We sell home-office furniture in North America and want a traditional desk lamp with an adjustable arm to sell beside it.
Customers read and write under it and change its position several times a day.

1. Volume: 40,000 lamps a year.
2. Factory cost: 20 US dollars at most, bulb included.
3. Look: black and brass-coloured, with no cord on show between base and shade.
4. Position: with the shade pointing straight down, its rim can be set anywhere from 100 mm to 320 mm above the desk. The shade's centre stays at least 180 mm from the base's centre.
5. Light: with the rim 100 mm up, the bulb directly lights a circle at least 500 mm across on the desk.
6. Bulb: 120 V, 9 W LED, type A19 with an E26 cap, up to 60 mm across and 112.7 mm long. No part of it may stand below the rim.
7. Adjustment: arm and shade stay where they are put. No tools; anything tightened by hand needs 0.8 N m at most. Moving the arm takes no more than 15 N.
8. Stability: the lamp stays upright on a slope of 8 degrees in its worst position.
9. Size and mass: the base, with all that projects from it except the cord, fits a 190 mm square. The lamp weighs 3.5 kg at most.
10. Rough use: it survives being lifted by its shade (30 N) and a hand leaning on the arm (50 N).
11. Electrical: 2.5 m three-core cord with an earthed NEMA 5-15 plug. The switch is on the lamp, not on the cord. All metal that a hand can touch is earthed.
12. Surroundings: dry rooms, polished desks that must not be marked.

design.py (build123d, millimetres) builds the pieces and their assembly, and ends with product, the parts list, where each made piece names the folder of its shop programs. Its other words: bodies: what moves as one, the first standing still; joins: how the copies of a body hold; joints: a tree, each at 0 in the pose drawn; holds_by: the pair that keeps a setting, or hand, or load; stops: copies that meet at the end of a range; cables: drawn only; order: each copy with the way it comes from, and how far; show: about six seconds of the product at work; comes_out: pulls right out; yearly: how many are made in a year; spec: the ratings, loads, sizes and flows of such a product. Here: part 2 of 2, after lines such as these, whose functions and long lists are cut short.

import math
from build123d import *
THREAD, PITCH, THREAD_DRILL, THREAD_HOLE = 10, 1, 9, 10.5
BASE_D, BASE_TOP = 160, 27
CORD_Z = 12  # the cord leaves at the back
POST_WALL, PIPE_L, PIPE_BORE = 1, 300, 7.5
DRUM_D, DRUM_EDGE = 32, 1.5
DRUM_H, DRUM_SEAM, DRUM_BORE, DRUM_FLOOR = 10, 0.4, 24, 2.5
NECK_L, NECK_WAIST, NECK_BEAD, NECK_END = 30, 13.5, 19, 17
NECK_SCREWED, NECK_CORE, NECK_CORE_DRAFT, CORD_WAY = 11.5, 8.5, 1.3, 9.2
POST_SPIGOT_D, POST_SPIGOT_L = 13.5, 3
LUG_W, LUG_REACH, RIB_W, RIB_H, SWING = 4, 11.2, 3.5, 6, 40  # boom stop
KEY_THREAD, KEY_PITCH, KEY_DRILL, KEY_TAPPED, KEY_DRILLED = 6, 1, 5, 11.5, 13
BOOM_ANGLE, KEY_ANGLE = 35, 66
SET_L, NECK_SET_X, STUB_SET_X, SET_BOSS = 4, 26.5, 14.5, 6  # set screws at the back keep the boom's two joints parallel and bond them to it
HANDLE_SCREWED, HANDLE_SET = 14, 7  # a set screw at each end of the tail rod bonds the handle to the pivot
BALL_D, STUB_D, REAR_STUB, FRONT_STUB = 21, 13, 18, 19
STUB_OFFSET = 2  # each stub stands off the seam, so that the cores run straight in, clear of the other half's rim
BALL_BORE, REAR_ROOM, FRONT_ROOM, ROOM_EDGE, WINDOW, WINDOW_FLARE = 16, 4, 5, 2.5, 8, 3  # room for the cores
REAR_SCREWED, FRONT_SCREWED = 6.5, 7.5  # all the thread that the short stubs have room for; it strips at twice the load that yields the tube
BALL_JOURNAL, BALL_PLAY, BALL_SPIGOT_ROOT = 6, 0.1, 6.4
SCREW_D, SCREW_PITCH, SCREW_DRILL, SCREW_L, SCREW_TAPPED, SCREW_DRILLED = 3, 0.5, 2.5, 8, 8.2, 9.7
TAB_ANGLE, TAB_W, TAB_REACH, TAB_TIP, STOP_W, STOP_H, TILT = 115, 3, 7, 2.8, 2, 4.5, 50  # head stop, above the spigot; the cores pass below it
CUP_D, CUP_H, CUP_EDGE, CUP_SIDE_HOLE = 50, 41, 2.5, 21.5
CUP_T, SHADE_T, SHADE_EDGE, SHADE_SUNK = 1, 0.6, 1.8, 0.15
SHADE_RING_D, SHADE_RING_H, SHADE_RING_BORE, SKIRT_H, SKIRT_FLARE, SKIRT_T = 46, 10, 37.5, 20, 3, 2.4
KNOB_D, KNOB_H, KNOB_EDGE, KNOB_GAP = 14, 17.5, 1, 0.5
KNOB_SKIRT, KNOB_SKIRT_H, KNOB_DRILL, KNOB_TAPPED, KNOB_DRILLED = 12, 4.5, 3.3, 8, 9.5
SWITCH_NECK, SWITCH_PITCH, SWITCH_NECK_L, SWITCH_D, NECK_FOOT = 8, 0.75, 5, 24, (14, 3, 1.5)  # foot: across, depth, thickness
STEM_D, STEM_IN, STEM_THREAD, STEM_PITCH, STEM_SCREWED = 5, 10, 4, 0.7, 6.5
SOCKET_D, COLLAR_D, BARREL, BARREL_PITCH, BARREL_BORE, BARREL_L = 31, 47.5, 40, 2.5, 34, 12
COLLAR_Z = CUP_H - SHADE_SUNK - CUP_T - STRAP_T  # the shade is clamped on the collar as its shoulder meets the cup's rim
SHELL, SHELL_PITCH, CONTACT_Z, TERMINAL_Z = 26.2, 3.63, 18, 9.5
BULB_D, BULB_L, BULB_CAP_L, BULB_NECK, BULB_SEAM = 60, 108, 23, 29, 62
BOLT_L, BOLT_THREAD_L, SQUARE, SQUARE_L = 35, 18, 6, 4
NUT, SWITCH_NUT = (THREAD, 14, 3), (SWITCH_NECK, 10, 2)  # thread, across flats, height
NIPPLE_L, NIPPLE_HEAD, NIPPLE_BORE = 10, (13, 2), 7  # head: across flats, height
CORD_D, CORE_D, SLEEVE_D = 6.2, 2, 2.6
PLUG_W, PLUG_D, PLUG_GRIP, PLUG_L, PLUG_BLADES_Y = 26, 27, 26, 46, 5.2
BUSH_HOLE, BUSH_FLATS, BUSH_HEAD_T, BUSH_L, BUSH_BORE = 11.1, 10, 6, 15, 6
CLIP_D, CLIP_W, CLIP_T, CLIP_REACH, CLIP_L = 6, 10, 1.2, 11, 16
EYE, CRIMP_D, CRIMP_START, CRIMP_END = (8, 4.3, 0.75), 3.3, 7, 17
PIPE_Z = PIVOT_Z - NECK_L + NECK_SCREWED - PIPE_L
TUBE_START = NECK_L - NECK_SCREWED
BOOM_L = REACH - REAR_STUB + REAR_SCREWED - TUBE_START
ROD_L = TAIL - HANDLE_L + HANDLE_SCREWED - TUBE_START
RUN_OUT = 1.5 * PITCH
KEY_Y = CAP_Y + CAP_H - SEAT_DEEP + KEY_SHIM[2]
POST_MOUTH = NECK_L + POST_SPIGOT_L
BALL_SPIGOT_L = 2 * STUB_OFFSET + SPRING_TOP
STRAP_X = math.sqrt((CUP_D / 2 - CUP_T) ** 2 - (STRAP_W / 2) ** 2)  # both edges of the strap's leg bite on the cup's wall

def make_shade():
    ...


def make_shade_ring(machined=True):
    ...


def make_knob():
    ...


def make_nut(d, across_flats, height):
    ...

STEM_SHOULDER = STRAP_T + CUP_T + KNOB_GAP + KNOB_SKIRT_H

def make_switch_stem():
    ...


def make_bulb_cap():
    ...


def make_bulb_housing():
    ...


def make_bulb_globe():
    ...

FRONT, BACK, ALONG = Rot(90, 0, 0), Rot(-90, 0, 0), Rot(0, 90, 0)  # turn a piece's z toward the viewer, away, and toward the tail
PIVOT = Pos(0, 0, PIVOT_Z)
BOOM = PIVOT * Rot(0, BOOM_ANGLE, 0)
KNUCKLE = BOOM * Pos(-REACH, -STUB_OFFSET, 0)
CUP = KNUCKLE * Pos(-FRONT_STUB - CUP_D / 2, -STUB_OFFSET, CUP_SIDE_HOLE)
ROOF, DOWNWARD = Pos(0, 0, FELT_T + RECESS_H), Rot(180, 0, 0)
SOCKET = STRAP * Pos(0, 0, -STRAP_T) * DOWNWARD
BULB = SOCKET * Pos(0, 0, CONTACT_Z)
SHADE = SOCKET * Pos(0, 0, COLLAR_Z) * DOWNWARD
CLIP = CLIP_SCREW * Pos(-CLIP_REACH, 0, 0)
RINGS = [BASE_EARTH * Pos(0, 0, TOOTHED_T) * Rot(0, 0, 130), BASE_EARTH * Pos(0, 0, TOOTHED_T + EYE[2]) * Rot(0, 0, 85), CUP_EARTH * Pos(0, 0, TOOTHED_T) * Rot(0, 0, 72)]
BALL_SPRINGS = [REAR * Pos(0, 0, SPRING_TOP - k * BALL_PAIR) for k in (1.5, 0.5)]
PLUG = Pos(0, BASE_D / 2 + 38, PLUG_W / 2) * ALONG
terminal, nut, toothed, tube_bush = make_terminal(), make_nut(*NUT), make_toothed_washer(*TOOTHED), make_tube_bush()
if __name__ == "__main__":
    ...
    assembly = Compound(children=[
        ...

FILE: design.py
        *[SOCKET * Pos(0, 0, TERMINAL_Z) * side * Pos(0, 0, SWITCH_D / 2) * terminal for side in (FRONT, BACK)],  # Socket terminal
        SOCKET * make_switch_stem(),  # Switch stem-1
        CUP * make_nut(*SWITCH_NUT),  # Switch nut-1
        CUP * Pos(0, 0, KNOB_GAP) * make_knob(),  # Knob-1
        SHADE * make_shade(),  # Shade-1

        SHADE * Pos(0, 0, -SHADE_T) * DOWNWARD * make_shade_ring(),  # Shade ring-1
        BULB * make_bulb_cap(),  # Bulb cap-1
        BULB * make_bulb_housing(),  # Bulb housing-1
        BULB * make_bulb_globe(),  # Bulb globe-1
    ])


def at(place, x=0, y=0, z=0):
    return list((place * Pos(x, y, z)).position)


def way(place, x, y, z):
    return list(((place * Pos(x, y, z)).position - place.position).normalized())


def cable(d, finish, route):
    return {"d": d, "finish": finish, "through": [[body, at(place, *point), way(place, *heading)] for body, place, point, heading in route]}


JACKET_END = CLIP * Pos(0, CLIP_W / 2 + 2, CLIP_D / 2 + CLIP_T)
CORD = [("frame", PLUG, (0, 0, PLUG_L), (0, 0, 1)),
        ("frame", Pos(), (PLUG_L + 12, BASE_D / 2 + 28, CORD_Z), (0, -1, 0)),
        ("frame", Pos(), (PLUG_L, BASE_D / 2 + 18, CORD_Z), (-1, 0, 0)),
        ("frame", Pos(), (12, BASE_D / 2 + 18, CORD_Z), (-1, 0, 0)),
        ("frame", Pos(), (0, BASE_D / 2 + BUSH_HEAD_T + 2, CORD_Z), (0, -1, 0)),
        ("frame", Pos(), (0, BASE_D / 2 + BUSH_HEAD_T - BUSH_L, CORD_Z), (0, -1, 0)),
        ("frame", JACKET_END, (0, -CLIP_W - 2, 0), (0, 1, 0)),
        ("frame", JACKET_END, (0, 0, 0), (0, 1, 0))]


def up_the_lamp(side):
    """The way of a core from the foot of the pipe into the cup: side 1 is live, -1 neutral, 0 earth. They lie bunched in the tubes and in the knuckle, and in a row under the drum's rims."""
    u, v, row = side * (SLEEVE_D + 0.1) / 2, -0.6 if side else 1.3, side * (SLEEVE_D + CORE_D) / 2
    bend, out, below = PIVOT * Rot(0, (90 + BOOM_ANGLE) / 2, 0), STUB_OFFSET + v + 0.8, (BALL_BORE + BALL_JOURNAL) / 4 - 0.1
    dip = Pos(5.5, 2.5, -2.5) * Rot(0, -55, 20) * Rot(-35, 0, 0)  # the bunch twists as it dips under the knuckle's spigot, and again as it rises
    return [("frame", Pos(), (u, 7, 5 - v), (0, -1, 0)),
            ("frame", Pos(), (u, -v, PIPE_Z), (0, 0, 1)),
            ("frame", PIVOT, (u, -v, -TUBE_START - 4), (0, 0, 1)),
            ("frame", PIVOT, (row, 1.9, 1 - DRUM_D / 2), (0, 0, 1)),
            ("frame", PIVOT, (row, 1.9, -DRUM_BORE / 2), (0, 0, 1)),
            ("frame", bend, (0, row, -9), (-1, -0.3, 0)),
            ("boom", BOOM, (-DRUM_BORE / 2, -1.9, row), (-1, 0, 0.4)),
            ("boom", BOOM, (1 - DRUM_D / 2, -1.9, row), (-1, 0, 0)),
            ("boom", BOOM, (-TUBE_START - 4, v, u), (-1, 0, 0)),
            ("boom", KNUCKLE, (REAR_STUB, out, u), (-1, 0, 0)),
            ("boom", KNUCKLE, (BALL_D / 2 - 1, out, u), (-1, 0, 0)),
            ("boom", KNUCKLE * dip, (0, v, u), (-1, 0, 0)),
            ("head", KNUCKLE, (0, u, -below - v), (-1, 0, 0)),
            ("head", KNUCKLE * Rot(0, 0, 180) * dip, (0, v, -u), (1, 0, 0)),
            ("head", KNUCKLE, (1 - BALL_D / 2, -out, -u), (-1, 0, 0)),
            ("head", CUP, (STRAP_X - 2.5, STUB_OFFSET - out, -CUP_SIDE_HOLE - u), (-1, 0, 0))]


def core(side, finish):
    # live or neutral: a glass-fibre sleeve covers it from the jacket's end to the socket, and is drawn as one with it
    # its slack lies in the cup, so that it slides freely through the knuckle as the head tilts
    return cable(SLEEVE_D, finish, [("frame", JACKET_END, (side * SLEEVE_D / 2, 0, 0.6), (0, 1, 0)), *up_the_lamp(side),
                                    ("head", CUP, (16.9, 4, -CUP_SIDE_HOLE - 2) if side > 0 else (17, 0, 5 - CUP_SIDE_HOLE), (-0.2, 1, 0) if side > 0 else (0, -0.2, 1)),
                                    ("head", CUP, (11, side * 16, -15), (-1, side * 0.4, 0.4)),
                                    ("head", SOCKET, (3, -side * (SWITCH_D / 2 + 1.5), TERMINAL_Z), (-1, 0, 0))])


def crimp(body, place):
    """Into a ring terminal's barrel."""
    return [(body, place, (x, 0, CRIMP_D / 2), (-1, 0, 0)) for x in (CRIMP_END + 1, CRIMP_START + 2)]


# The earth core has slack, so that it is the last to pull out; a link carries it past both joints to the stud in the cup
# The arm is bonded at both ends by spring-loaded bare metal: to the column by the bronze thrust washer, to the head by the knuckle's shim and springs
# No core passes the shade, and the socket insulates it; its bare shoulder also rests in the earthed cup's rim
EARTH = [("frame", JACKET_END, (0, 0, -1.3), (0, 1, 0)), ("frame", JACKET_END, (-6, 26, 2), (0, 1, 0)), *crimp("frame", RINGS[0])]
EARTH_LINK = [*[(body, place, point, (1, 0, 0)) for body, place, point, _ in crimp("frame", RINGS[1])[::-1]], *up_the_lamp(0),
              ("head", CUP, (16.5, -7, -CUP_SIDE_HOLE), (-0.4, -1, 0)), ("head", CUP, (4, -21, -15), (-1, -0.1, 1)), *crimp("head", RINGS[2])]


def thread(male, d, pitch, start, end, axis=2):
    return {"male": male, "d": d, "pitch": pitch, "from": [start * (k == axis) for k in range(3)], "to": [end * (k == axis) for k in range(3)]}


def lamp_thread(mouth, screwed):
    return thread(False, THREAD, PITCH, mouth, mouth - math.copysign(screwed + RUN_OUT, mouth), 0)


def set_thread(x, side):
    return {"male": False, "d": SCREW_D, "pitch": SCREW_PITCH, "from": [x, 0, side * (THREAD / 2 + SET_L)], "to": [x, 0, side * THREAD / 2]}


def made(folder, material, finish, *threads, **more):
    return {"folder": folder, "material": material, "finish": finish, **({"threads": list(threads)} if threads else {}), **more}


def bought(name, material, finish, grams, *threads, **more):
    return {"bought": name, "material": material, "finish": finish, "grams": grams, **({"threads": list(threads)} if threads else {}), **more}


def put(names, direction, travel):
    return {"put": names.split(", "), "from": direction, "travel": travel}


BLACK, BRASS = "#1d1b1a paint", "antique brass"
SOCKET_UNIT = "lamp holder E26 with rotary on-off switch, 125 V 3 A"
BULB_UNIT = "bulb A19 with cap E26, LED, 120 V 9 W, 800 lm"
PLUG_UNIT = "mains plug NEMA 5-15P with a 3 A fuse in its live pole, 2.5 m cord SVT 18/3, 125 V"
RING_UNIT = "crimp ring terminal M4, red, 0.5-1.5 mm2"
ABOVE, BELOW, BEHIND, BEFORE = [0, 0, 1], [0, 0, -1], [0, 1, 0], [0, -1, 0]
HEADWARD, TAILWARD, CUP_TOP, CUP_MOUTH = way(BOOM, -1, 0, 0), way(BOOM, 1, 0, 0), way(CUP, 0, 0, 1), way(CUP, 0, 0, -1)
BALL_DISCS = [f"Knuckle spring-{k + 1}" for k in range(2 * len(BALL_SPRINGS))]
INTO_CUP = [[14 * v for v in HEADWARD], [40 * v for v in CUP_MOUTH]]

product = {
    "name": "Balanced boom arm desk lamp",
    "yearly": 40000,
    "pieces": {
        "Weight": made("weight", "cast iron", "dark grey paint"),
        "Base cover": made("base_cover", "steel DC01", BLACK),
        "Felt pad": made("felt_pad", "felt", "black felt"),
        "Trim ring": made("trim_ring", "brass C260", BRASS),
        "Post": made("post", "mild steel S235", BLACK),
        "Fixed pivot half": made("fixed_half", "zinc", BRASS, lamp_thread(POST_MOUTH, NECK_SCREWED + POST_SPIGOT_L)),
        "Moving pivot half": made("moving_half", "zinc", BRASS, lamp_thread(NECK_L, NECK_SCREWED), lamp_thread(-NECK_L, NECK_SCREWED), set_thread(-NECK_SET_X, -1), set_thread(NECK_SET_X, -1)),
        "Friction washer": made("friction_washer", "card", "dark grey"),
        "Thrust washer": made("thrust_washer", "phosphor bronze", "bronze"),
        "Pressure cap": made("pressure_cap", "zinc", BRASS),
        "Wing key": made("wing_key", "zinc", BRASS, thread(False, KEY_THREAD, KEY_PITCH, 0, KEY_TAPPED)),

        "Boom": made("boom", "structural steel S355", BRASS, thread(True, THREAD, PITCH, 0, REAR_SCREWED), thread(True, THREAD, PITCH, BOOM_L, BOOM_L - NECK_SCREWED)),
        "Tail rod": made("tail_rod", "cold-heading steel C10C", BRASS, thread(True, THREAD, PITCH, 0, NECK_SCREWED - RUN_OUT), thread(True, THREAD, PITCH, ROD_L, ROD_L - HANDLE_SCREWED + RUN_OUT)),
        "Handle": made("handle", "free-cutting steel 11SMnPb30", BLACK, thread(False, THREAD, PITCH, 0, HANDLE_SCREWED + RUN_OUT),
                       {"male": False, "d": SCREW_D, "pitch": SCREW_PITCH, "from": [0, THREAD / 2 + SET_L, HANDLE_SET], "to": [0, THREAD / 2, HANDLE_SET]}),
        "Rear knuckle": made("rear_knuckle", "zinc", BRASS, lamp_thread(REAR_STUB, REAR_SCREWED), set_thread(STUB_SET_X, 1)),
        "Knuckle washer": made("knuckle_washer", "PA6", "black plastic"),
        "Front knuckle": made("front_knuckle", "zinc", BRASS, lamp_thread(FRONT_STUB, FRONT_SCREWED), thread(False, SCREW_D, SCREW_PITCH, -BALL_SPIGOT_L, SCREW_TAPPED - BALL_SPIGOT_L)),
        "Socket cup": made("socket_cup", "steel DC01", BRASS),
        "Socket strap": made("socket_strap", "galvanised steel DX51D", "zinc steel"),
        "Shade": made("shade", "steel DC01", BLACK, inside="white paint"),
        "Shade ring": made("shade_ring", "PBT-GF30 V0", "white plastic", thread(False, BARREL, BARREL_PITCH, 0, SHADE_RING_H)),
        "Knob": made("knob", "PA6", "#a08048 plastic", thread(False, STEM_THREAD, STEM_PITCH, KNOB_SKIRT_H, KNOB_SKIRT_H + KNOB_TAPPED)),
        "Threaded pipe": bought("threaded lamp tube M10x1 x 300, zinc plated steel", "zinc steel", "zinc steel", 57.6, thread(True, THREAD, PITCH, 0, PIPE_L)),
        "Nipple": bought("nipple M10x1 x 10 with hexagon head 13 x 2, bore 7 with rounded mouths, zinc plated steel", "zinc steel", "zinc steel", 4.3, thread(True, THREAD, PITCH, -NIPPLE_L, 0)),
        "Tube bush": bought("push-in cord bush with ring barb, for M10 tube", "pa6", "black plastic", 0.08),
        "Lock washer": bought("toothed lock washer for lamp tube M10, 10.2 x 14 x 0.5", "zinc steel", "zinc steel", 0.3),

        "Lamp nut": bought("thin lamp nut M10x1, hexagon 14, 3 thick, zinc plated steel", "zinc steel", "zinc steel", 2.2, thread(False, THREAD, PITCH, 0, NUT[2])),
        "Switch nut": bought("thin panel nut M8x0.75, hexagon 10, 2 thick, brass", "brass", "nickel", 0.7, thread(False, SWITCH_NECK, SWITCH_PITCH, 0, SWITCH_NUT[2])),
        "Pivot bolt": bought("cup head square neck bolt M6 x 35, DIN 603, brass plated", "steel", BRASS, 9.6, thread(True, KEY_THREAD, KEY_PITCH, -BOLT_L, BOLT_THREAD_L - BOLT_L)),
        "Key spring": bought("disc spring DIN 2093 C, 20 x 10.2 x 0.5, 254 N", "spring steel 51CrV4", "steel", 0.9, flexible=True),
        "Knuckle spring": bought("disc spring DIN 2093 B, 12.5 x 6.2 x 0.5, 293 N", "spring steel 51CrV4", "steel", 0.36, flexible=True),
        "Key shim": bought("shim ring 8 x 14 x 0.5, steel, DIN 988", "steel", "steel", 0.4),
        "Knuckle shim": bought("shim ring 6 x 12 x 0.5, steel, DIN 988", "steel", "steel", 0.33),
        "Screw washer": bought("large or penny washer ISO7093 M3, 9 x 0.8, zinc steel", "zinc steel", "zinc steel", 0.35),
        "Knuckle screw": {"bought": "ISO7045 M3x8", "finish": BRASS},
        "Set screw": {"bought": "ISO4026 M3x4"},
        "Socket body": bought(SOCKET_UNIT, "bakelite", "black plastic", 30, thread(True, BARREL, BARREL_PITCH, COLLAR_Z + BARREL_L, COLLAR_Z)),
        "Switch neck": bought(SOCKET_UNIT, "brass", "nickel", 3.7, thread(True, SWITCH_NECK, SWITCH_PITCH, -SWITCH_NECK_L, 0)),
        "Screw shell": bought(SOCKET_UNIT, "brass", "brass", 5.5, thread(False, SHELL, SHELL_PITCH, 0, BULB_CAP_L - 7)),
        "Centre contact": bought(SOCKET_UNIT, "brass", "brass", 0.5),
        "Socket terminal": bought(SOCKET_UNIT, "brass", "brass", 0.7),
        "Switch stem": bought(SOCKET_UNIT, "steel", "nickel", 2, thread(True, STEM_THREAD, STEM_PITCH, -STEM_SHOULDER - STEM_SCREWED, -STEM_SHOULDER)),
        "Bulb cap": bought(BULB_UNIT, "brass, nickel-plated", "nickel", 6, thread(True, SHELL, SHELL_PITCH, 6, BULB_CAP_L)),
        "Bulb housing": bought(BULB_UNIT, "pbt over aluminium", "white plastic", 20.3),
        "Bulb globe": bought(BULB_UNIT, "pc", "opal white", 11.7),
        "Cord bushing": bought("strain relief bushing, hole 11.1 x 10, round cord 6", "pa6", "black plastic", 1.2),
        "Cord clip": bought("nylon P-clip 6 mm, 10 wide, M4, black", "pa6", "black plastic", 0.65),
        "Clip washer": {"bought": "ISO7089 M4"},
        "Clip screw": {"bought": "ISO7045 M4x8"},
        "Earth screw": {"bought": "ISO7045 M4x8"},
        "Earth stud": {"bought": "STUD M4x8"},
        "Earth nut": {"bought": "ISO4032 M4"},
        "Earth washer": bought("toothed lock washer DIN 6797 J, 4.3 x 8 x 0.5", "zinc steel", "zinc steel", 0.12),
        "Earth terminal": bought(RING_UNIT, "copper, tinned", "tin", 0.56),
        "Terminal sleeve": bought(RING_UNIT, "pvc", "red plastic", 0.08),
        "Plug body": bought(PLUG_UNIT, "pvc", "black plastic", 20),
        "Plug contacts": bought(PLUG_UNIT, "brass", "brass", 7),
    },
    "bodies": {
        "frame": ["Weight-1"],
        "key": ["Wing key-1"],
        "boom": ["Moving pivot half-1", "Boom-1", "Set screw-1", "Set screw-2", "Set screw-3", "Set screw-4", "Tube bush-2", "Tail rod-1", "Handle-1", "Rear knuckle-1"],
        "head": ["Front knuckle-1", "Knuckle washer-1", "Knuckle screw-1", "Screw washer-1", "Knuckle shim-1", *BALL_DISCS, "Nipple-1", "Socket cup-1", "Socket strap-1",
                 "Lock washer-2", "Socket body-1", "Switch neck-1", "Screw shell-1", "Centre contact-1", "Socket terminal-1", "Socket terminal-2", "Switch nut-1", "Shade-1", "Shade ring-1",
                 "Bulb cap-1", "Bulb housing-1", "Bulb globe-1", "Earth stud-1", "Earth washer-3", "Earth terminal-3", "Terminal sleeve-3", "Earth washer-4", "Earth nut-1"],
        "knob": ["Switch stem-1", "Knob-1"],
    },
    "joins": [["Felt pad-1", "Weight-1", "glue"], ["Cord bushing-1", "Base cover-1", "snap"],
              ["Tube bush-1", "Threaded pipe-1", "press"], ["Tube bush-2", "Boom-1", "press"], ["Earth stud-1", "Socket strap-1", "press"],
              ["Threaded pipe-1", "Fixed pivot half-1", "glue"], ["Boom-1", "Moving pivot half-1", "glue"], ["Boom-1", "Rear knuckle-1", "glue"],
              ["Tail rod-1", "Moving pivot half-1", "glue"], ["Tail rod-1", "Handle-1", "glue"], ["Knuckle screw-1", "Front knuckle-1", "glue"],
              ["Nipple-1", "Front knuckle-1", "glue"], ["Switch nut-1", "Switch neck-1", "glue"], ["Lamp nut-1", "Threaded pipe-1", "glue"], ["Lamp nut-2", "Threaded pipe-1", "glue"]],
    "joints": [
        {"name": "key", "type": "screw", "on": "frame", "moves": "key", "at": at(PIVOT), "axis": BEFORE, "pitch": KEY_PITCH, "range": [0, round(360 * (BOLT_L - DRUM_H - KEY_Y + 0.5))], "comes_out": True},
        {"name": "boom", "type": "hinge", "on": "frame", "moves": "boom", "at": at(PIVOT), "axis": BEHIND, "range": [-SWING - BOOM_ANGLE, SWING - BOOM_ANGLE],
         "holds_by": ["Friction washer-1", "Moving pivot half-1"]},
        {"name": "tilt", "type": "hinge", "on": "boom", "moves": "head", "at": at(KNUCKLE), "axis": BEHIND, "range": [-TILT, TILT], "holds_by": ["Knuckle washer-1", "Rear knuckle-1"]},
        # the switch ratchets clockwise only
        {"name": "switch", "type": "hinge", "on": "head", "moves": "knob", "at": at(CUP), "axis": CUP_MOUTH, "holds_by": ["Switch stem-1", "Socket body-1"]},
    ],
    "stops": [*[{"joint": "boom", "at": end - BOOM_ANGLE, "between": ["Moving pivot half-1", "Fixed pivot half-1"]} for end in (-SWING, SWING)],
              *[{"joint": "tilt", "at": end, "between": ["Front knuckle-1", "Rear knuckle-1"]} for end in (-TILT, TILT)]],
    # 1.8 m of the cord lie outside the lamp, and are drawn short; its cores are laid in before each joint is closed
    "cables": [cable(CORD_D, "black plastic", CORD), core(1, "black plastic"), core(-1, "white plastic"),
               cable(CORE_D, "green and yellow plastic", EARTH), cable(CORE_D, "green and yellow plastic", EARTH_LINK)],
    "order": [
        {"put": ["Weight-1"]},
        put("Base cover-1", ABOVE, 40), put("Trim ring-1", ABOVE, 10), put("Post-1", ABOVE, 10),
        {"group": "column head", "steps": [{"put": ["Fixed pivot half-1"]}, put("Threaded pipe-1", BELOW, 20)]},
        put("@column head", ABOVE, PIPE_L),
        *[put(name, BELOW, 25) for name in ("Lock washer-1", "Lamp nut-1", "Lamp nut-2", "Tube bush-1")],
        {"group": "arm", "steps": [{"put": ["Moving pivot half-1"]}, put("Boom-1", HEADWARD, 20), put("Tube bush-2", HEADWARD, 10), put("Rear knuckle-1", HEADWARD, 15),
                                   put("Set screw-1, Set screw-2", BEHIND, 10)]},
        put("Friction washer-1", BEFORE, 30), put("@arm", BEFORE, 40), *[put(name, BEFORE, 20) for name in ("Thrust washer-1", "Key spring-1", "Key spring-2", "Pressure cap-1")],
        put("Pivot bolt-1", BEHIND, 45), put("Key shim-1", BEFORE, 20), put("Wing key-1", BEFORE, 20),
        {"group": "strap", "steps": [{"put": ["Socket strap-1"]}, put("Earth stud-1", CUP_TOP, 10)]},
        {"group": "cup", "steps": [{"put": ["Socket cup-1"]}, put("@strap", CUP_MOUTH, 45), put("Front knuckle-1", TAILWARD, 10),
                                   {"put": ["Lock washer-2"], "path": INTO_CUP}, {"put": ["Nipple-1"], "path": INTO_CUP}]},
        put("Knuckle washer-1", BEFORE, 20), put("@cup", BEFORE, 40),
        *[put(name, BEHIND, 15) for name in ("Knuckle shim-1", *BALL_DISCS, "Screw washer-1", "Knuckle screw-1")],
        *[put(names, CUP_MOUTH, 45) for names in ("Earth washer-3", "Earth terminal-3, Terminal sleeve-3", "Earth washer-4", "Earth nut-1")],
        put("Socket body-1, Switch neck-1, Screw shell-1, Centre contact-1, Socket terminal-1, Socket terminal-2, Switch stem-1", CUP_MOUTH, 60),
        put("Switch nut-1", CUP_TOP, 20), put("Knob-1", CUP_TOP, 20),
        put("Shade-1", CUP_MOUTH, 20), put("Shade ring-1", CUP_MOUTH, 100), put("Bulb cap-1, Bulb housing-1, Bulb globe-1", CUP_MOUTH, 115),
        put("Tail rod-1", TAILWARD, 20), put("Handle-1", TAILWARD, 20), put("Set screw-3, Set screw-4", BEHIND, 10),
        *[put(names, BELOW, 25) for names in ("Earth washer-1", "Earth terminal-1, Terminal sleeve-1", "Earth terminal-2, Terminal sleeve-2", "Earth washer-2", "Earth screw-1",
                                              "Cord clip-1", "Clip washer-1", "Clip screw-1")],
        put("Cord bushing-1", BEHIND, 15), put("Plug body-1, Plug contacts-1", ABOVE, 20), put("Felt pad-1", BELOW, 10),
    ],
    "show": [
        {"move": {"switch": 180}, "seconds": 0.6}, {"light": True, "seconds": 0.5},
        {"move": {"key": 60}, "seconds": 0.4}, {"move": {"boom": -50}, "seconds": 1.4}, {"move": {"key": 0}, "seconds": 0.4},
        {"move": {"tilt": 40}, "seconds": 0.9}, {"move": {"tilt": -20}, "seconds": 0.9},
        {"move": {"key": 60}, "seconds": 0.3}, {"move": {"boom": 0, "tilt": 0}, "seconds": 1.2}, {"move": {"key": 0}, "seconds": 0.3},
    ],
    "spec": {"volts": 120, "watts": 9, "size": [490, None, 520],
             "loads": [{"joint": "boom", "newton_metres": 1.2}, {"joint": "tilt", "newton_metres": 0.3},
                       {"on": "Handle-1", "newtons": 50, "way": BELOW},  # a hand leans on the handle until the lamp tips
                       {"on": "Shade-1", "newtons": 30, "way": ABOVE}]},  # the lamp is lifted by its shade
}
